We supply travelling cranes driven by small slip-ring motors. We need a resistor bank for the rotor circuit, to limit starting current and give slow speeds.

1. Volume: 2,000 a year, at a works cost of €150 or less.
2. Circuit: our existing cam controller fixes it. It is a star with eight numbered terminals. The rotor rings go to 1, 5 and 8, and 4 is the star point. Sections, within 10%: 1–2, 8 Ω; 2–3, 13.5 Ω; 3–4, 10.5 Ω; 4–5, 8.5 Ω; 4–6, 18.5 Ω; 6–7, 18 Ω; 7–8, 4 Ω.
3. Duty: 260 V between rings with all resistance in circuit, without time limit. Nothing above 350 °C in 40 °C air.
4. Insulation: 660 V, 50 Hz; 2.5 kV to the frame for 60 s. Bare live parts stay at least 8 mm from earthed metal, counting the whole plane of the rail tops as earthed.
5. Mounting: two level rails, each with two vertical M10 or M12 bolts at 252 mm centres. The bolt rows are 574 ± 2 mm apart. The space between the rails is open below.
6. Room: our ventilated guard leaves 380 mm along the rails, 680 mm across them and 180 mm above them, centred on the bolts.
7. Mass: 15 kg at most, for one fitter on a ladder.
8. Cables: lugs with 5.3 mm holes, at least 30 mm apart, all on one side; one M10 earth lug. The cables are clamped to the crane.
9. Repair: a burnt-out part of the resistance is changed with hand tools, with the bank still bolted down.
10. Environment: indoors, dusty, −25 to 40 °C, with constant crane vibration (0.01 g²/Hz) and daily heating and cooling.

The maker is a general electrical manufacturer with machining, moulding, welding, press, sheet-metal, wire, winding and finishing shops. It can buy castings, forgings, extrusions, technical ceramics, laminates and standard hardware.

## Design

## What seven unequal sections ask of the wire

The legs of the star are 32.2, 8.5 and 40.5 Ω. At 260 V the bank gives off V²(R1+R2+R3)/(R1R2+R2R3+R3R1) = 260² × 81.2/1,920 = 2.86 kW. The legs carry 6.1, 8.5 and 5.0 A.

| Resistor | At these limits | Result |
|---|---|---|
| Cast-iron grids | A 5 × 5 mm strand at about 1 Ω mm²/m needs 81 × 25 = 2 km, some 365 kg | Far over 15 kg |
| Wire on 20 mm ceramic tubes | 68 mm a turn against 249 mm on a flat plate, so 3.7 times as many tubes and terminals | Loses on cost |
| Wire round flat plates, on ceramic saddles | 13 m in a body of 216 × 116 × 20 mm | Chosen |

Iron-chromium-aluminium wire has 1.25 Ω mm²/m. Copper-nickel, at 0.49, would need 1.0 mm wire where this takes 1.6 mm, with 1.6 times the heat on each unit of surface.

The cost aim rules out a special element for each section. Ten elements share one plate and one saddle; only the wire changes.

- Leg 1: four elements in series, 1.6 mm wire, 8.1 Ω each.
- Leg 5: two in parallel, 1.1 mm wire, 17 Ω each. A single 1.6 mm element would have nearly the right resistance, but would take about 600 W alone.
- Leg 8: three elements of 1.3 mm wire, 12.2 Ω each, and one of 1.6 mm wire in every second groove, 4.0 Ω.

No element then exceeds 310 W. Terminals 3 and 6 are taps, 36 and 25 turns from the left terminals of elements 3 and 8.

## Air through the stack

The plates stand upright across two level rods, so air rises between them. Lying flat, they would block it. At 40 mm pitch, 20 mm stays open between windings, and three windows in each plate let air cross. The rails leave 540 mm between the end channels. A pitch much above 40 mm would use up the spanner room at the stack nuts.

## Eight millimetres to earth

A saddle holds the wire 7.3 mm from its plate, or 6.7 mm under a binding. Earthed plates would therefore miss the 8 mm. A thicker saddle would cure that but close the air gap. Instead the plates float: mica sleeves and porcelain end insulators part them from the earthed rods. With a sleeve pushed fully to one end, the path round its other end is still 12 + 2.75 = 14.7 mm.

The terminals lie underneath, in the incoming air. The lowest live points are copper eyes, 9.7 mm above the rail plane as drawn. The play of hook, sleeve and rod can lower them by 0.5 + 0.25 + 0.5 mm, to 8.45 mm, before the rods sag.

## A stack that can lose one plate

Closed holes in the plates would mean stripping the stack to reach a burnt element. Instead, the right ear hooks over its rod and the left ear forks round the other. With its copper off and the stack nuts slack, an element swings up at the hook and draws off its fork.

About 5 kN squeezes each column. The stack weighs 90 N, which bends each column with about 4 N m. A spacer's face opens at 5 kN × 4.6 mm = 23 N m; the slotted ears open somewhat sooner. That is under 6 g; the column's response to the vibration must be worked out before release, and the squeeze raised if it goes beyond. With the nuts slack, a 10 mm rod alone sees 4,050/98 = 41 MPa, and the plates stay hanging.

Separate nuts hold the channels, so the mounting distance is set without changing the squeeze.

## Getting the current out

Each winding forms its own terminal eyes, which saves a clamp at every end. A binding closes each eye's neck, so winding tension does not open the eye. Links, jumpers and leads are bare 2.2 mm copper: 8.5 A/3.8 mm² = 2.2 A/mm².

Eight M5 studs stand in a laminate strip, at least 37 mm apart. Their heads sit in pockets and cannot turn. One nut fixes the stud, a second clamps the lead, and a third is for the cable lug alone. The brackets that carry the strip are curled at one end into rings that also serve as end spacers, which saves two pieces.

## Materials and processes

| Piece | Material | Process | What it asks of the shape |
|---|---|---|---|
| Channel | DC01, 2 mm | Laser, bend, powder coat | Slots clear of bends; bare metal under the rod washers |
| Plate, 20,000 a year | DC01, 2 mm | Compound die, zinc | Rounded corners, wide webs |
| Saddle, 160,000 | Cordierite C410 | Press, fire | No undercut along the pressing; loose slot |
| Insulator | Porcelain | Press, glaze, fire | Widest at the die's parting |
| Sleeve | Silicone-bonded mica paper | Roll, cure | Plain tube |
| Cushions | Mica sheet | Die cutting | Flat rings |
| Spacers, collars | S235 tube | Saw, tumble, zinc | Square ends |
| Tie rods | S235 | Cut, thread, zinc | Threads at the ends only |
| Bracket | S355, 3 mm | Laser, curl, zinc | Generous curl radius |
| Windings, bindings | FeCrAl wire, annealed | Wound or wrapped in place | One layer; inside bends of at least one diameter in the windings |
| Links, jumpers, leads | Copper ETP | Wire former | Straight legs between bends |
| Strip | G10 laminate | Saw, drill, mill | Pockets from one side |
| Tags | Aluminium | Stamp, paint | Flat |

Nuts, washers, screws and studs are bought to standard sizes.

## Order of assembly

1. Clamp a plate and eight saddles in a fixture, wind the wire and bind its ends and eyes.
2. Put the lower stack nuts and channel nuts on the rods, then fit the lower channel.
3. Thread on the lower insulators, sleeves, collar and bracket.
4. Stack ten elements with cushions, washers and spacers. Close with the upper bracket, collar, insulators and nuts, and tighten evenly.
5. Fit the upper channel, then the strip with its studs.
6. Fit the copper, measure every section and test the insulation.

## Check against the brief

| Need | Verdict |
|---|---|
| Cost | Not costed; the 80 saddles and 42 hand-tied bindings must be priced before release. The shared plate and saddle, the stamped plates, the wire eyes and the ring brackets serve it |
| Sections | Met by calculation: 8.1, 13.6, 10.5, 8.5, 18.5, 18.0 and 4.0 Ω; each bank is measured |
| 260 V, 350 °C | To be tested; estimate 315 °C at 3.5 kW, which is 288 V |
| 2.5 kV | To be tested |
| 8 mm to earth | Not shown: 8.45 mm at the worst eye, less sag. Work out the sag; a channel 4 mm wider would add 2 mm |
| Mounting | Met: slots at 252 × 574 mm, with at least 3 mm of adjustment each way across the rails |
| Room | Met: 339 × 610 × 160 mm over the studs, in 380 × 680 × 180 mm |
| Mass | Met: 11.3 kg of 15 kg |
| Lugs | Met: 37 mm at the closest; the earth lug goes on a rod end |
| Repair | Met, but the links are reached from below |
| Vibration, heat cycles | To be tested, after the sum for the column |
| Dust, −25 °C | To be tested: 2.5 kV with dust on the insulators, and a start from cold |

Weak spots, the first and fourth still open:

- The split washers lie flat at 5 kN, and the rods stretch only 0.14 mm. Settling mica will cost squeeze, so the stack nuts need checking in service. Disc springs should replace these washers; they aren't in the model yet.
- The hooks hold slack plates only this way up.
- The stud tips stand 9 mm beyond the channels, 16 mm from the guard.
- The laminate's temperature beside the windings needs measuring; if G10 can't stand it, the strip needs a more heat-resistant laminate.
- The controller's unequal legs load the motor's phases unequally.

design.py (build123d, millimetres) builds the pieces and their assembly, and ends with product, the parts list, where each made piece names the folder of its shop programs. Its other words: bodies: what moves as one, the first standing still; joins: how the copies of a body hold; order: each copy with the way it comes from, and how far; stands: false if it is held, hung or bolted down; mounted: what a wall, door or bench holds; carries: the load of its use; yearly: how many are made in a year; spec: the ratings, loads, sizes and flows of such a product; tools: tool points with their payload.

FILE: design.py
"""Crane motor starting resistor bank: ten wire-wound plates on two tie rods, tapped out to eight studs."""
from math import asin, atan2, cos, degrees, hypot, radians, sin, tan

from build123d import *


# Frame. In service it is bolted on two rails by its front flanges, with the rods level and +y upward:
# the plates hang in their hooks, and the terminals lie underneath, in the cool air.
HEIGHT = 610
SHEET, CORNER_R = 2, 2                                    # channels and plates
CHANNEL_L, CHANNEL_W, FLANGE, BEND_R = 330, 160, 35, 2
SLOT_X, SLOT_Z, SLOT_L, SLOT_W = 126, 17, 18, 13          # for M10 or M12 bolts
ROD_X, ROD_D, ROD_L, ROD_THREAD, ROD_CHAMFER, ROD_HOLE = 130, 10, 590, 90, 1, 11       # the earth lug goes on a rod's plated end, under the outer nut

# Columns, each squeezed with about 5 kN by its stack nuts; a mica cushion on every ear parts each plate from the next
ELEMENTS, PITCH, TOP_PLATE = 10, 40, 483
SPACER_D, SPACER_WALL, COLLAR_H = 22, 2, 14
INSULATOR_D, INSULATOR_H, SEAT_D, CUSHION_T = 44, 22, 30, 1
SLEEVE_D, SLEEVE_BORE, SLEEVE_PLAY = 16, 10.5, 6          # mica between the earthed rod and the plates, too short to take the squeeze
BORE = SLEEVE_D + 1                                       # of what sits on the sleeve
RECESS, RECESS_R, END_BORE = 17, 0.5, 11.5                # the sleeve ends in each insulator, so the nut bears on solid porcelain

# Carrier plate and saddles
HOOK_X, HOOK_Y, FORK_X, EAR_Y, SHOULDER_X, SHOULDER_Y = 150, 11, 144, 17, 115, 52
SEAT_X, SEAT_Y, NOTCH_R = 109, 49, 1                      # the notch that takes a row of saddles
WINDOWS, WINDOW_PITCH, WINDOW_L, WINDOW_W, WINDOW_R = 3, 63, 48, 60, 4
SADDLES, SADDLE_PITCH, SADDLE_L = 4, 54, 53.5
NOSE_Y, NOSE_R, LIP, LIP_R = 48, 9.5, 8, 2.5              # 10 mm of creepage round the lip, from wire to plate
JAW, JAW_DEPTH, MOUTH = 2.4, 4, 7                         # the slot that straddles the plate
GROOVES, GROOVE_PITCH, GROOVE_R, GROOVE_FLOOR, GROOVE_TOP = 15, 3.2, 8.3, 1.2, 2.4

# Windings; elements count from the top, grooves from the left.
# The star's legs are unequal on purpose: the cam controller cuts out one phase at a time, and the short leg is its last step.
# Each leg has its own gauge, so that all run equally hot: 3.5 kW at 288 V between the rings, 380 W at most in an element.
#   stud 1: elements 1 to 4 in series, 32 ohms, 6.8 A
#   stud 5: elements 5 and 6 in parallel, 8.5 ohms, 9.4 A
#   stud 8: elements 7 to 10 in series, 41 ohms, 5.6 A
ALLOY, OHM_MM2_PER_M, WIRE_CELSIUS = "kanthal FeCrAl", 1.25, 315          # annealed, 13% chromium and 4% aluminium
THICK_D, MEDIUM_D, THIN_D = 1.6, 1.3, 1.1
WIRE_D = dict(enumerate([THICK_D] * 4 + [THIN_D] * 2 + [MEDIUM_D] * 3 + [THICK_D], 1))
FIRST_GROOVE, LEFT_GROOVE, RIGHT_GROOVE, LAST_GROOVE = 1, 3, 55, 57
TAPS = {3: 39, 8: 28}                                     # element: groove
SPAN_Y, SPAN_R = 38, 20                                   # where a turn leaves its groove for the next
SCREW_Y, SCREW_Z = -65, -8                                # at each terminal a turn is drawn out into an eye
NECK_GAP, ROOT_A, FLARE_A, TIGHT_R = 0.1, 20, 45, 2.4     # the eye's neck is bound, and the binding takes the winding's pull
BINDING_D, BINDING_PITCH, BINDING_TURNS = 0.6, 0.7, 3
BINDING_Y, NECK_BINDING = 38.5, 3.2                       # at a saddle's lip; out from the turn, on a neck
TIP_H = 4                                                 # the wire's ends are turned up tight behind their bindings
TIP_Y = BINDING_Y - BINDING_TURNS * BINDING_PITCH / 2 - TIGHT_R
NECK_L, NECK_A = hypot(SCREW_Y + NOSE_Y, SCREW_Z), degrees(atan2(-SCREW_Z, -SCREW_Y - NOSE_Y))

# Terminal strip; each stud is a stud M5 for a cable lug with a 5.3 hole
STRIP_T, STRIP_W, STRIP_L, STRIP_Y = 5, 30, 410, -47
STUD_Y, HOLE_D = -52, 5.5
STUD_Z = (470, 425, 388, 345, 272, 225, 184, 136)
POCKET_L, POCKET_W, POCKET_DEPTH = 14, 8.2, 2.5           # takes a stud's hexagon head and keeps it from turning
ARM_L, CURL = 60, 310
BRACKET_T, ARM_SLOT = 3, 8                                # the slot takes up the scatter in the stack's height
TAG_L, TAG_W, TAG_T, TAG_R = 22, 11, 0.5, 4

# Copper. A terminal is (element, L or R end or T for tap, first or second eye on its screw).
# Stud 4 is the star point; the rotor's rings come to studs 1, 5 and 8; the others are the controller's steps.
COPPER_D, COPPER_R, RUN_Y = 2.2, 3, -68.5                 # the runs lie 10 mm inside the mounting plane, and 9 clear of the windings
EYE_BORE, EYE_PLAY, EYE_TIP = 5.3, 0.7, 1.5               # an eye is a U, closed by a second bend
BOW, BOW_Z = 11, -16
LINKS = [(2, "L", 1), (4, "L", 1), (5, "L", 2), (6, "L", 1), (5, "R", 1), (8, "L", 1)]          # each to the element below
BOWED_LINKS = [(3, "R", 1), (7, "R", 1)]                                                        # these duck behind a lead
JUMPERS = [((1, "L", 1), (2, "R", 1), 455), ((9, "R", 1), (10, "L", 1), 140)]                   # from, to, height of the run
LEADS = [((1, "R", 1), 465), ((2, "R", 2), 425), ((3, "T", 1), 382), ((4, "L", 2), 342),        # to studs 1 to 8
         ((6, "R", 2), 265), ((8, "T", 1), 222), ((9, "R", 2), 182), ((10, "R", 1), 130)]

# Standard parts
M5_NUT, M5_THIN_NUT, M10_NUT = (5, 8, 4.7), (5, 8, 2.5), (10, 16, 8.4)                          # thread, across flats, height
M5_WASHER, M10_WASHER, M16_WASHER = (5.3, 10, 1), (10.5, 20, 2), (17, 30, 2)                    # bore, outside, thickness
M5_SPRING, M10_SPRING, M10_LARGE = (5.1, 9.2, 1.2), (10.2, 18.1, 2.2), (10.5, 30, 2.5)
SCREW_D, SCREW_L, LONG_SCREW_L, HEAD_D, HEAD_H, HEAD_R, CROSS = 5, 16, 20, 9.5, 3.7, 2, (4.6, 1, 4)
STUD_L, STUD_HEAD = 30, (5, 8, 3.5)                                                             # hexagon heads

SPACER_H = PITCH - SHEET - CUSHION_T - M16_WASHER[2]
PLATE_Z = {n: TOP_PLATE - (n - 1) * PITCH for n in range(1, ELEMENTS + 1)}
SADDLE_X = [(i - (SADDLES - 1) / 2) * SADDLE_PITCH for i in range(SADDLES)]
GROOVE_X = [x + (i - (GROOVES - 1) / 2) * GROOVE_PITCH for x in SADDLE_X for i in range(GROOVES)]
STACK_Z = (TOP_PLATE + PLATE_Z[ELEMENTS]) / 2
TO_COLLAR = TOP_PLATE - STACK_Z + SHEET / 2 + CUSHION_T + M16_WASHER[2] + COLLAR_H / 2
TO_RECESS = TO_COLLAR + COLLAR_H / 2 + M16_WASHER[2] + CUSHION_T + RECESS
STRIP_X, STRIP_SCREW_Z = ROD_X + BORE / 2 + BRACKET_T, (STACK_Z - TO_COLLAR, STACK_Z + TO_COLLAR)
STUD_EYE_X = STRIP_X + STRIP_T + TAG_T + 2 * M5_WASHER[2] + M5_SPRING[2] + M5_THIN_NUT[2] + COPPER_D / 2
ON_END = (Align.CENTER, Align.CENTER, Align.MIN)


def make_channel():
    with BuildPart() as channel:
        with BuildSketch(Plane.YZ) as section:
            Rectangle(CHANNEL_W, FLANGE, align=(Align.CENTER, Align.MIN))
            fillet(section.vertices().group_by(Axis.Y)[0], BEND_R + SHEET)
            with Locations((0, SHEET)):
                RectangleRounded(CHANNEL_W - 2 * SHEET, 2 * FLANGE, BEND_R, align=(Align.CENTER, Align.MIN), mode=Mode.SUBTRACT)
        extrude(amount=CHANNEL_L / 2, both=True)
        with BuildSketch(Plane.XZ):
            with Locations((-SLOT_X, SLOT_Z), (SLOT_X, SLOT_Z)):
                SlotOverall(SLOT_L, SLOT_W, rotation=90)
        extrude(amount=CHANNEL_W, both=True, mode=Mode.SUBTRACT)
        with Locations((-ROD_X, 0), (ROD_X, 0)):
            Hole(ROD_HOLE / 2)
    return channel.part


def make_tie_rod():
    with BuildPart() as rod:
        Cylinder(ROD_D / 2, ROD_L, align=ON_END)
        chamfer(rod.edges().filter_by(GeomType.CIRCLE), ROD_CHAMFER)
    return rod.part


def ring(bore, outside, height):
    with BuildPart() as part:
        with BuildSketch():
            Circle(outside / 2)
            Circle(bore / 2, mode=Mode.SUBTRACT)
        extrude(amount=height)
    return part.part


def make_spacer():
    return ring(SPACER_D - 2 * SPACER_WALL, SPACER_D, SPACER_H)


def make_collar():
    return ring(SPACER_D - 2 * SPACER_WALL, SPACER_D, COLLAR_H)


def make_sleeve():
    return ring(SLEEVE_BORE, SLEEVE_D, 2 * TO_RECESS - SLEEVE_PLAY)


def make_cushion():
    return ring(BORE, SEAT_D, CUSHION_T)


def make_end_cushion():
    return ring(END_BORE, SEAT_D, CUSHION_T)


def make_insulator():
    """The recess opens toward the stack."""
    with BuildPart() as insulator:
        with BuildSketch(Plane.XZ) as section:
            with BuildLine():
                Polyline((SEAT_D / 2, 0), (BORE / 2, 0), (BORE / 2, RECESS), (END_BORE / 2, RECESS), (END_BORE / 2, INSULATOR_H), (SEAT_D / 2, INSULATOR_H))
                ThreePointArc((SEAT_D / 2, INSULATOR_H), (INSULATOR_D / 2, INSULATOR_H / 2), (SEAT_D / 2, 0))
            make_face()
            fillet(section.vertices().filter_by_position(Axis.X, 0, BORE / 2), RECESS_R)
        revolve(axis=Axis.Z)
    return insulator.part


def plate_outline():
    """Corners (x, y, radius). The right ear hangs on its rod and the left one forks round it, so one element can be swung up and drawn off alone."""
    gap, round_ = BORE / 2, SLEEVE_D / 2
    shoulder = [(SEAT_X, SEAT_Y, NOTCH_R), (SEAT_X, SHOULDER_Y, NOTCH_R), (SHOULDER_X, SHOULDER_Y, CORNER_R)]
    hook = [(ROD_X - gap, -HOOK_Y, CORNER_R), (ROD_X - gap, gap, round_), (ROD_X + gap, gap, round_),
            (ROD_X + gap, -HOOK_Y, CORNER_R), (HOOK_X, -HOOK_Y, CORNER_R), (HOOK_X, EAR_Y, CORNER_R)]
    fork = [(FORK_X, EAR_Y, CORNER_R), (FORK_X, gap, CORNER_R), (ROD_X - gap, gap, round_)]
    left = [(-x, y, r) for x, y, r in shoulder + fork]
    return [(x, -y, r) for x, y, r in shoulder] + hook + shoulder[::-1] + left + [(x, -y, r) for x, y, r in left[::-1]]


def make_plate():
    with BuildPart() as plate:
        with BuildSketch():
            with BuildLine():
                FilletPolyline(*[(x, y) for x, y, _ in plate_outline()], radius=[r for _, _, r in plate_outline()], close=True)
            make_face()
            with GridLocations(WINDOW_PITCH, 0, WINDOWS, 1):
                RectangleRounded(WINDOW_L, WINDOW_W, WINDOW_R, mode=Mode.SUBTRACT)
        extrude(amount=SHEET / 2, both=True)
    return plate.part


def make_saddle():
    """The nose points along +y; the slot's floor sits on the plate's edge, and the wire holds it there."""
    floor = SEAT_Y - NOSE_Y
    with BuildPart() as groove:
        with BuildLine(Plane.YZ):
            Line((-LIP, GROOVE_R), (0, GROOVE_R))
            ThreePointArc((0, GROOVE_R), (GROOVE_R, 0), (0, -GROOVE_R))
            Line((0, -GROOVE_R), (-LIP, -GROOVE_R))
        with BuildSketch(Plane.XZ.offset(LIP)):
            Polygon((-GROOVE_FLOOR / 2, GROOVE_R), (GROOVE_FLOOR / 2, GROOVE_R), (GROOVE_TOP / 2, NOSE_R), (-GROOVE_TOP / 2, NOSE_R), align=None)
        sweep()
    with BuildPart() as saddle:
        with BuildSketch(Plane.YZ) as section:
            Circle(NOSE_R)
            Rectangle(NOSE_R, 2 * NOSE_R, align=(Align.MAX, Align.CENTER), mode=Mode.SUBTRACT)
            Rectangle(LIP, 2 * NOSE_R, align=(Align.MAX, Align.CENTER))
            jaw = [(floor, JAW / 2), (floor - JAW_DEPTH, JAW / 2), (-LIP, MOUTH / 2)]
            Polygon(*jaw, *[(y, -z) for y, z in jaw[::-1]], align=None, mode=Mode.SUBTRACT)
            fillet(section.vertices().group_by(Axis.X)[0], LIP_R)
        extrude(amount=SADDLE_L / 2, both=True)
        with GridLocations(GROOVE_PITCH, 0, GROOVES, 1):
            add(groove.part, mode=Mode.SUBTRACT)
    return saddle.part


def wire_path(corners):
    """The centre line of a formed wire, from its corners (x, y, z, bend radius)."""
    points = [Vector(corner[:3]) for corner in corners]
    at, edges = points[0], []
    for before, here, after, corner in zip(points, points[1:], points[2:], corners[1:]):
        way_in, way_out = (here - before).normalized(), (after - here).normalized()
        setback = corner[3] * tan(radians(way_in.get_angle(way_out)) / 2)
        start, end = here - way_in * setback, here + way_out * setback
        if (start - at).length > 0.001:
            edges += [Edge.make_line(at, start), Edge.make_tangent_arc(start, way_in, end)]
        else:                                             # the last bend goes on
            edges[-1] = Edge.make_three_point_arc(edges[-1] @ 0, start, end)
        at = end
    return edges + [Edge.make_line(at, points[-1])]


def formed_wire(corners, d):
    path = wire_path(corners)
    with BuildPart() as wire:
        with BuildSketch(Plane(path[0] @ 0, z_dir=path[0] % 0)):
            Circle(d / 2)
        sweep(path=Wire(path))
    return wire.part


def gauge(element):
    """Wire diameter, and grooves from turn to turn: the lowest element is wound coarser."""
    return WIRE_D[element], 2 if element == ELEMENTS else 1


def turn_x(element, groove):
    """Thinner wire lies toward its groove's right flank, so that the links between elements are flat."""
    return GROOVE_X[groove] + (THICK_D - WIRE_D[element]) / 2


def on_neck(out, across=0):
    """The place (y, z) that lies so far out from the front saddle's centre toward the terminal screws, and so far across."""
    a = radians(NECK_A)
    return -NOSE_Y - out * cos(a) - across * sin(a), across * cos(a) - out * sin(a)


def neck_corners(d):
    """Corners (y, z, radius) of a turn that leaves the front saddle, runs through a narrow neck, round a screw and back."""
    r, eye_r, leg = GROOVE_R + d / 2, (EYE_BORE + d) / 2, (d + NECK_GAP) / 2
    root, flare = radians(ROOT_A), radians(FLARE_A)
    half = [((r - leg * sin(root)) / cos(root), leg, TIGHT_R),
            (NECK_L - (eye_r - (leg - EYE_PLAY / 2) * cos(flare)) / sin(flare), leg, TIGHT_R),
            (NECK_L + eye_r, EYE_PLAY / 2 + eye_r * tan(radians(90 + FLARE_A) / 2), eye_r)]
    under, over = ([(-NOSE_Y - r * tan(radians(90 - ROOT_A + side * NECK_A) / 2), side * r, r),
                    *[(*on_neck(out, side * across), bend) for out, across, bend in half]] for side in (-1, 1))
    return under + over[::-1]


def winding_corners(element):
    """From left to right: each turn runs straight over the top, and on to the next groove underneath."""
    d, step = gauge(element)
    r = GROOVE_R + d / 2
    nose, x = NOSE_Y + r, turn_x(element, FIRST_GROOVE)
    corners = [(x, TIP_Y, r + TIP_H), (x, TIP_Y, r, TIGHT_R)]
    for groove in range(FIRST_GROOVE + step, LAST_GROOVE + 1, step):
        corners += [(x, nose, r, r), (x, nose, -r, r), (x, SPAN_Y, -r, SPAN_R)]
        x = turn_x(element, groove)
        front = neck_corners(d) if groove in (LEFT_GROOVE, RIGHT_GROOVE, TAPS.get(element)) else [(-nose, -r, r), (-nose, r, r)]
        corners += [(x, -SPAN_Y, -r, SPAN_R), *[(x, *corner) for corner in front]]
    return corners + [(x, -TIP_Y, r, TIGHT_R), (x, -TIP_Y, r + TIP_H)]


def make_winding(element):
    return formed_wire(winding_corners(element), gauge(element)[0])


def binding_corners(d, apart):
    """Thin wire lashed round two wires along y: a winding's end and the turn beside it, or the legs of an eye."""
    r = (d + BINDING_D) / 2
    reach, bend = apart / 2 + r, hypot(r, BINDING_PITCH / 4)
    y, corners = -BINDING_TURNS * BINDING_PITCH / 2, []
    for side in (1, -1) * BINDING_TURNS:
        corners += [(side * reach, y, side * r, bend), (side * reach, y + BINDING_PITCH / 2, -side * r, bend)]
        y += BINDING_PITCH / 2
    return [(r - reach, -y, r), *corners, (reach - r, y, r)]


def make_binding(d, apart):
    return formed_wire(binding_corners(d, apart), BINDING_D)


def terminal(element, end, eye=0):
    """The middle of the winding's eye at a terminal, or of the first or second copper eye; a washer lies between each two."""
    x = turn_x(element, {"L": LEFT_GROOVE, "R": RIGHT_GROOVE, "T": TAPS.get(element)}[end])
    if eye:
        x += (WIRE_D[element] - COPPER_D) / 2 + eye * (M5_WASHER[2] + COPPER_D)
    return Vector(x, SCREW_Y, PLATE_Z[element] + SCREW_Z)


def eye_corners(screw, last, hand=1):
    """A copper eye round a screw that lies along x, for a wire that comes from the corner last."""
    r, screw = (EYE_BORE + COPPER_D) / 2, Vector(screw)
    way = screw - Vector(last[:3])
    a = atan2(way.Z, way.Y) - hand * asin(r / way.length)
    ahead, aside = Vector(0, cos(a), sin(a)), Vector(0, -sin(a), cos(a)) * hand
    return [(*(screw + ahead * i + aside * j), r) for i, j in ((r, -r), (r, r), (-r - EYE_PLAY, r), (-r - EYE_PLAY, -EYE_TIP))]


def run_corners(start, end, height):
    """Copper that leaves one eye forward, runs along the front and turns back to the other; its origin is the first eye."""
    bends = [(x, RUN_Y - start.Y, height - start.Z, COPPER_R) for x in (0, end.X - start.X)]
    return eye_corners((0, 0, 0), bends[0])[::-1] + bends + eye_corners(end - start, bends[1])


def lead_corners(n):
    start, height = LEADS[n - 1]
    return run_corners(terminal(*start), Vector(STUD_EYE_X, STUD_Y, STUD_Z[n - 1]), height)


def jumper_corners(n):
    start, end, height = JUMPERS[n - 1]
    return run_corners(terminal(*start), terminal(*end), height)


def link_corners(bow=0):
    knee = (0, bow - (EYE_BORE + COPPER_D) / 2, BOW_Z, COPPER_R)
    return eye_corners((0, 0, 0), knee, 1 if bow else -1)[::-1] + ([knee] if bow else []) + eye_corners((0, 0, -PITCH), knee)


def make_lead(n):
    return formed_wire(lead_corners(n), COPPER_D)


def make_jumper(n):
    return formed_wire(jumper_corners(n), COPPER_D)


def make_link(bow=0):
    return formed_wire(link_corners(bow), COPPER_D)


def make_bracket():
    """A strip curled into the end spacer of the right column; its arm carries the terminal strip."""
    with BuildPart() as bracket:
        with BuildSketch(Plane.XZ) as section:
            with Locations((BORE / 2, 0)):
                Rectangle(BRACKET_T, COLLAR_H, align=Align.MIN)
        revolve(axis=Axis.Z, revolution_arc=CURL)
        extrude(section.sketch, amount=ARM_L)
        with BuildSketch(Plane.YZ.offset(BORE / 2)):
            with Locations((STUD_Y, COLLAR_H / 2)):
                SlotOverall(ARM_SLOT, HOLE_D, rotation=90)
        extrude(amount=BRACKET_T, mode=Mode.SUBTRACT)
    return bracket.part


def make_terminal_strip():
    """The studs' heads are sunk into the side that faces the stack."""
    with BuildPart() as strip:
        Box(STRIP_T, STRIP_W, STRIP_L, align=(Align.MIN, Align.CENTER, Align.CENTER))
        with BuildSketch(Plane.YZ):
            with Locations(*[(STUD_Y - STRIP_Y, z - STACK_Z) for z in STUD_Z]):
                SlotOverall(POCKET_L, POCKET_W, rotation=90)
        extrude(amount=POCKET_DEPTH, mode=Mode.SUBTRACT)
        with Locations(*[Plane((0, STUD_Y - STRIP_Y, z - STACK_Z), z_dir=(-1, 0, 0)) for z in STUD_Z + STRIP_SCREW_Z]):
            Hole(HOLE_D / 2)
    return strip.part


def make_tag():
    with BuildPart() as tag:
        with BuildSketch() as blank:
            Circle(TAG_W / 2)
            Rectangle(TAG_W, TAG_L - TAG_W / 2, align=(Align.CENTER, Align.MIN))
            fillet(blank.vertices().group_by(Axis.Y)[-1], TAG_R)
            Circle(HOLE_D / 2, mode=Mode.SUBTRACT)
        extrude(amount=TAG_T)
    return tag.part


def make_nut(d, flats, height):
    with BuildPart() as nut:
        with BuildSketch():
            RegularPolygon(flats / 2, 6, major_radius=False)
        extrude(amount=height)
        with BuildSketch(Plane.XZ):
            Polygon((d / 2, 0), (flats / 2, 0), (flats, height / 2), (flats / 2, height), (d / 2, height), align=None)
        revolve(axis=Axis.Z, mode=Mode.INTERSECT)
    return nut.part


def make_spring_washer(bore, outside, thickness):
    """A split washer, flat as it lies when tightened."""
    with BuildPart() as washer:
        add(ring(bore, outside, thickness))
        Box(thickness / 2, outside, thickness, align=(Align.CENTER, Align.MAX, Align.MIN), mode=Mode.SUBTRACT)
    return washer.part


def make_screw(length):
    with BuildPart() as screw:
        Cylinder(HEAD_D / 2, HEAD_H, align=ON_END)
        fillet(screw.edges().sort_by(Axis.Z)[-1], HEAD_R)
        with Locations((0, 0, HEAD_H)):
            for turn in (0, 90):
                Box(*CROSS, rotation=(0, 0, turn), mode=Mode.SUBTRACT)
        Cylinder(SCREW_D / 2, length, align=(Align.CENTER, Align.CENTER, Align.MAX))
    return screw.part


def make_stud():
    with BuildPart() as stud:
        add(make_nut(*STUD_HEAD))
        with Locations((0, 0, -STUD_L)):
            Cylinder(SCREW_D / 2, STUD_L + STUD_HEAD[2], align=ON_END)
    return stud.part


# Where the copies lie, and the order in which they go on
THICK = {"Rod nut": M10_NUT[2], "Rod washer": M10_WASHER[2], "Spring washer": M10_SPRING[2], "Large washer": M10_LARGE[2],
         "Stack washer": M16_WASHER[2], "Cushion": CUSHION_T, "End cushion": CUSHION_T, "Insulator": INSULATOR_H, "Spacer": SPACER_H,
         "Collar": COLLAR_H, "Bracket": COLLAR_H, "Tag": TAG_T, "Washer": M5_WASHER[2], "Lock washer": M5_SPRING[2], "Nut": M5_NUT[2],
         "Thin nut": M5_THIN_NUT[2]}
UP, DOWN, RIGHT, LEFT, FRONT, BACK = (0, 0, 1), (0, 0, -1), (1, 0, 0), (-1, 0, 0), (0, -1, 0), (0, 1, 0)
TURNED = {UP: (0, 0, 0), DOWN: (180, 0, 0), RIGHT: (0, 90, 0), LEFT: (0, -90, 0), "neck": (NECK_A, 90, 0)}
FORWARD = (0, -40, 0)
RODS = (-ROD_X, ROD_X)
ENDS = [["Cushion", "Stack washer", collar, "Stack washer", "Cushion", "Insulator", "End cushion", "Large washer", "Spring washer", "Rod nut"]
        for collar in ("Collar", "Bracket")]
INSIDE, OUTSIDE, LOCK = ["Rod washer", "Rod nut"], ["Rod washer", "Spring washer", "Rod nut"], ["Washer", "Lock washer", "Nut"]
THIN_LOCK = ["Washer", "Lock washer", "Thin nut"]
WINDINGS = {"Winding": (1, 2, 4), "Upper tapped winding": (3,), "Thin winding": (5, 6),                    # and their elements
            "Medium winding": (7, 9), "Lower tapped winding": (8,), "Coarse winding": (10,)}
GAUGES = {"": THICK_D, "medium ": MEDIUM_D, "thin ": THIN_D}
BINDINGS = {**{f"{name}binding".capitalize(): (d, GROOVE_PITCH) for name, d in GAUGES.items()},            # round what wires, how far apart
            **{f"{name}eye binding".capitalize(): (d, d + NECK_GAP) for name, d in GAUGES.items()}, "Coarse binding": (THICK_D, 2 * GROOVE_PITCH)}
BINDING_FOR = {wires: name for name, wires in BINDINGS.items()}
places, order, hot = {}, [], {}


def place(piece, at, way=UP):
    """Adds a copy whose z axis points along way, and gives its name."""
    places.setdefault(piece, []).append(Location(tuple(at), TURNED[way]))
    return f"{piece}-{len(places[piece])}"


def pile(pieces, at, way):
    """Copies face to face from a point onward; a bracket always stands upright, its arm to the front."""
    names, at = [], Vector(at)
    for piece in pieces:
        beyond = at + Vector(way) * THICK[piece]
        names.append(place(piece, beyond) if (piece, way) == ("Bracket", DOWN) else place(piece, at, way))
        at = beyond
    return names


def put(piles, way, travel, *further):
    """Steps that put like piles on together, layer by layer."""
    route = {"path": [[travel * w for w in way], *further]} if further else {"from": way, "travel": travel}
    return [{"put": list(layer), **route} for layer in zip(*piles)]


# Wound elements
for n, z in PLATE_Z.items():
    d, step = gauge(n)
    r = GROOVE_R + d / 2
    winding = place(next(name for name, elements in WINDINGS.items() if n in elements), (0, 0, z))
    bindings = [place(BINDING_FOR[d, step * GROOVE_PITCH], (turn_x(n, groove) + side * step * GROOVE_PITCH / 2, side * BINDING_Y, z + r))
                for groove, side in ((FIRST_GROOVE, 1), (LAST_GROOVE, -1))]
    bindings += [place(BINDING_FOR[d, d + NECK_GAP], Vector(terminal(n, end).X, *on_neck(r + NECK_BINDING)) + (0, 0, z), "neck")
                 for end in ("LTR" if n in TAPS else "LR")]
    back, front = ([place("Saddle", (x, y, z), way) for x in SADDLE_X] for y, way in ((NOSE_Y, UP), (-NOSE_Y, DOWN)))
    hot.update(dict.fromkeys([winding, *bindings], WIRE_CELSIUS))
    order.append({"group": f"element {n}", "steps": [          # the winder's fixture holds the saddles until the wire does
        {"put": [place("Plate", (0, 0, z))]}, {"put": back, "from": BACK, "travel": 15}, {"put": front, "from": FRONT, "travel": 15},
        {"put": [winding], "in_place": "wound"}, {"put": bindings, "in_place": "tied"}]})

# Rods in the lower channel
feet = [pile(end, (x, 0, PLATE_Z[ELEMENTS] - SHEET / 2), DOWN)[::-1] for x, end in zip(RODS, ENDS)]
order.append({"put": [place("Tie rod", (x, 0, (HEIGHT - ROD_L) / 2)) for x in RODS]})
order += put([foot[:1] for foot in feet], DOWN, ROD_THREAD)
order += put([pile(INSIDE, (x, 0, FLANGE), UP)[::-1] for x in RODS], DOWN, 50)
order += put([[place("Channel", (0, 0, FLANGE), DOWN)]], DOWN, 50)
order += put([pile(OUTSIDE, (x, 0, FLANGE - SHEET), DOWN) for x in RODS], DOWN, 50)

# The stack, squeezed between its nuts, and the upper channel
sleeves = [place("Sleeve", (x, 0, STACK_Z - TO_RECESS)) for x in RODS]
seat = ENDS[0][::-1].index("Insulator")
order += put([[*foot[1:seat + 1], sleeve, *foot[seat + 1:]] for foot, sleeve in zip(feet, sleeves)], UP, HEIGHT)
for n, z in reversed(PLATE_Z.items()):
    order += put([[f"@element {n}"]], UP, HEIGHT + PITCH - z)
    order += put([pile(["Cushion", "Stack washer", "Spacer"] if n > 1 else end, (x, 0, z + SHEET / 2), UP) for x, end in zip(RODS, ENDS)], UP, HEIGHT - z)
order += put([pile(INSIDE, (x, 0, HEIGHT - FLANGE), DOWN)[::-1] for x in RODS], UP, 50)
order += put([[place("Channel", (0, 0, HEIGHT - FLANGE))]], UP, 50)
order += put([pile(OUTSIDE, (x, 0, HEIGHT - FLANGE + SHEET), UP) for x in RODS], UP, 50)

# Terminal strip
face, washer = STRIP_X + STRIP_T, THICK["Washer"]
order.append({"group": "strip", "steps": [
    {"put": [place("Terminal strip", (STRIP_X, STRIP_Y, STACK_Z))]},
    *put([[place("Stud", (STRIP_X + POCKET_DEPTH, STUD_Y, z), LEFT)] for z in STUD_Z], LEFT, 35),
    *put([pile(["Tag", *THIN_LOCK, "Washer"], (face, STUD_Y, z), RIGHT) for z in STUD_Z], RIGHT, 30)]})
order += put([["@strip"]], RIGHT, 30)
order += put([[place("Washer", (face, STUD_Y, z), RIGHT), place("Long screw", (face + washer, STUD_Y, z), RIGHT)] for z in STRIP_SCREW_Z], RIGHT, 30)
order += put([pile(LOCK, (STRIP_X - BRACKET_T, STUD_Y, z), LEFT) for z in STRIP_SCREW_Z], LEFT, 13, FORWARD)

# Links, jumpers and leads; each screw squeezes their eyes and the winding's between washers
copper = [(place(name, terminal(n, end, eye)), [(n, end, eye), (n + 1, end, eye)])
          for name, links in (("Link", LINKS), ("Bowed link", BOWED_LINKS)) for n, end, eye in links]
copper += [(place(name, terminal(*a)), [a, b]) for name, (a, b, _) in zip(("Upper jumper", "Lower jumper"), JUMPERS)]
copper += [(place(f"Lead {n}", terminal(*a)), [a]) for n, (a, _) in enumerate(LEADS, 1)]
eyes, half = sorted(eye for _, ends in copper for eye in ends), Vector(COPPER_D / 2, 0, 0)
for layer in (1, 2):
    order += put([[place("Washer", terminal(*eye) - half, LEFT)] for eye in eyes if eye[2] == layer], FRONT, 30)
    order += put([[name] for name, ends in copper if ends[0][2] == layer], RIGHT, 23, FORWARD)
outermost = {(n, end): (layer, terminal(n, end, layer) + half) for n, end, layer in eyes}
order += put([[place("Washer", at, RIGHT), place("Screw" if layer == 1 else "Long screw", at + (washer, 0, 0), RIGHT)]
              for layer, at in outermost.values()], RIGHT, LONG_SCREW_L + 1, FORWARD)
order += put([pile(LOCK, terminal(n, end) - (WIRE_D[n] / 2, 0, 0), LEFT) for n, end in outermost], LEFT, 13, FORWARD)

# On a stud, the first nut fixes it and the second clamps its lead; the third is the cable lug's, which goes between two washers
order += put([pile([*THIN_LOCK, "Washer", *LOCK], (STUD_EYE_X + COPPER_D / 2, STUD_Y, z), RIGHT) for z in STUD_Z], RIGHT, 30)


def copies(name, piece):
    return [location * piece for location in places[name]]


if __name__ == "__main__":
    assembly = Compound(children=[
        *copies("Channel", make_channel()),  # Channel
        *copies("Tie rod", make_tie_rod()),  # Tie rod
        *copies("Sleeve", make_sleeve()),  # Sleeve
        *copies("Insulator", make_insulator()),  # Insulator
        *copies("Cushion", make_cushion()),  # Cushion
        *copies("End cushion", make_end_cushion()),  # End cushion
        *copies("Spacer", make_spacer()),  # Spacer
        *copies("Collar", make_collar()),  # Collar
        *copies("Bracket", make_bracket()),  # Bracket
        *copies("Plate", make_plate()),  # Plate
        *copies("Saddle", make_saddle()),  # Saddle
        *copies("Winding", make_winding(1)),  # Winding
        *copies("Upper tapped winding", make_winding(3)),  # Upper tapped winding
        *copies("Thin winding", make_winding(5)),  # Thin winding
        *copies("Medium winding", make_winding(7)),  # Medium winding
        *copies("Lower tapped winding", make_winding(8)),  # Lower tapped winding
        *copies("Coarse winding", make_winding(10)),  # Coarse winding
        *copies("Binding", make_binding(*BINDINGS["Binding"])),  # Binding
        *copies("Thin binding", make_binding(*BINDINGS["Thin binding"])),  # Thin binding
        *copies("Medium binding", make_binding(*BINDINGS["Medium binding"])),  # Medium binding
        *copies("Coarse binding", make_binding(*BINDINGS["Coarse binding"])),  # Coarse binding
        *copies("Eye binding", make_binding(*BINDINGS["Eye binding"])),  # Eye binding
        *copies("Thin eye binding", make_binding(*BINDINGS["Thin eye binding"])),  # Thin eye binding
        *copies("Medium eye binding", make_binding(*BINDINGS["Medium eye binding"])),  # Medium eye binding
        *copies("Terminal strip", make_terminal_strip()),  # Terminal strip
        *copies("Tag", make_tag()),  # Tag
        *copies("Link", make_link()),  # Link
        *copies("Bowed link", make_link(BOW)),  # Bowed link
        *copies("Upper jumper", make_jumper(1)),  # Upper jumper
        *copies("Lower jumper", make_jumper(2)),  # Lower jumper
        *copies("Lead 1", make_lead(1)),  # Lead 1
        *copies("Lead 2", make_lead(2)),  # Lead 2
        *copies("Lead 3", make_lead(3)),  # Lead 3
        *copies("Lead 4", make_lead(4)),  # Lead 4
        *copies("Lead 5", make_lead(5)),  # Lead 5
        *copies("Lead 6", make_lead(6)),  # Lead 6
        *copies("Lead 7", make_lead(7)),  # Lead 7
        *copies("Lead 8", make_lead(8)),  # Lead 8
        *copies("Rod nut", make_nut(*M10_NUT)),  # Rod nut
        *copies("Rod washer", ring(*M10_WASHER)),  # Rod washer
        *copies("Spring washer", make_spring_washer(*M10_SPRING)),  # Spring washer
        *copies("Large washer", ring(*M10_LARGE)),  # Large washer
        *copies("Stack washer", ring(*M16_WASHER)),  # Stack washer
        *copies("Stud", make_stud()),  # Stud
        *copies("Screw", make_screw(SCREW_L)),  # Screw
        *copies("Long screw", make_screw(LONG_SCREW_L)),  # Long screw
        *copies("Washer", ring(*M5_WASHER)),  # Washer
        *copies("Lock washer", make_spring_washer(*M5_SPRING)),  # Lock washer
        *copies("Nut", make_nut(*M5_NUT)),  # Nut
        *copies("Thin nut", make_nut(*M5_THIN_NUT)),  # Thin nut
    ])

YELLOW_ZINC = "#b3ab62 zinc steel"


def made(names, material, finish, **more):
    return {name: {"folder": name.lower().replace(" ", "_"), "material": material, "finish": finish, **more} for name in names}


product = {
    "name": "Crane motor starting resistor bank",
    "yearly": 2000,
    "pieces": {
        **made(["Channel"], "steel DC01", "#c9cdc6 paint"),
        **made(["Tie rod"], "mild steel S235", YELLOW_ZINC, threads=[
            {"male": True, "d": ROD_D, "pitch": 1.5, "from": [0, 0, z], "to": [0, 0, z + ROD_THREAD]} for z in (0, ROD_L - ROD_THREAD)]),
        **made(["Sleeve"], "insulation winding", "#b59a6a mica"),
        **made(["Insulator"], "porcelain", "#c4c2be porcelain"),
        **made(["Cushion", "End cushion"], "mica sheet", "#5a2228 plastic"),
        **made(["Spacer", "Collar"], "mild steel S235", YELLOW_ZINC),
        **made(["Bracket"], "structural steel S355", YELLOW_ZINC),
        **made(["Plate"], "steel DC01", YELLOW_ZINC),
        **made(["Saddle"], "ceramic C410", "#cfcfca porcelain"),
        **made([*WINDINGS, *BINDINGS], ALLOY, "#8a8580 steel", flexible=True),
        **made(["Terminal strip"], "G10 laminate", "#c6c273 plastic"),
        **made(["Tag"], "aluminium 1050-H14", "#c0202e paint"),
        **made([name.rpartition("-")[0] for name, _ in copper], "copper ETP", "copper"),
        "Rod nut": {"bought": "ISO4032 M10", "finish": YELLOW_ZINC},
        "Rod washer": {"bought": "ISO7089 M10", "finish": YELLOW_ZINC},
        "Spring washer": {"bought": "DIN 127 M10 split lock washer", "material": "spring steel", "grams": 3, "finish": YELLOW_ZINC},
        "Large washer": {"bought": "ISO 7093 M10 large washer", "material": "mild steel S235", "grams": 12, "finish": "zinc steel"},
        "Stack washer": {"bought": "BS 4320 form B M16 thin washer", "material": "mild steel S235", "grams": 7.5, "finish": "zinc steel"},
        "Stud": {"bought": "ISO4017 M5x30", "finish": YELLOW_ZINC},
        "Screw": {"bought": "ISO7045 M5x16", "finish": YELLOW_ZINC},
        "Long screw": {"bought": "ISO7045 M5x20", "finish": YELLOW_ZINC},
        "Washer": {"bought": "ISO7089 M5", "finish": YELLOW_ZINC},
        "Lock washer": {"bought": "DIN 127 M5 split lock washer", "material": "spring steel", "grams": 0.4, "finish": YELLOW_ZINC},
        "Nut": {"bought": "ISO4032 M5", "finish": YELLOW_ZINC},
        "Thin nut": {"bought": "ISO4035 M5", "finish": YELLOW_ZINC},
    },
    "bodies": {"frame": ["Channel-1"]},
    "joins": [[sleeve, foot[seat], "rests"] for foot, sleeve in zip(feet, sleeves)],
    "order": order,
    "stands": False, "mounted": ["Channel-1", "Channel-2"],
    "carries": [{"on": [f"Plate-{n}" for n in PLATE_Z], "newtons": 90, "way": FRONT}],       # the stack's weight, with the rods level
    # Open gear, behind the crane's guard and its overcurrent relay; the amps are those of the short leg. The bank is carried by both channels.
    "spec": {"volts": 660, "amps": 9.5, "hz": 50, "ka": 0.1, "bil_kv": 6, "watts": 3500, "watts_lost": 3500, "cooling": "AN", "ip": 0,
             "size": [CHANNEL_L / 2 + STRIP_X + POCKET_DEPTH + STUD_L, CHANNEL_W, HEIGHT], "grams": 11300, "celsius": [-25, 40], "g2_per_hz": 0.01, "hot": hot,
             "swap": {"pull": BACK, "grip": "Plate-5", "live": False, "tools": True},       # one element, with its links off and the stack nuts slack
             "mates": [*[[f"Stud-{n}", "stud M5"] for n in range(1, len(STUD_Z) + 1)], *[[f"Channel-{n}", f"holes {2 * SLOT_X}"] for n in (1, 2)],
                       ["Tie rod-2", "stud M10"]]},
}
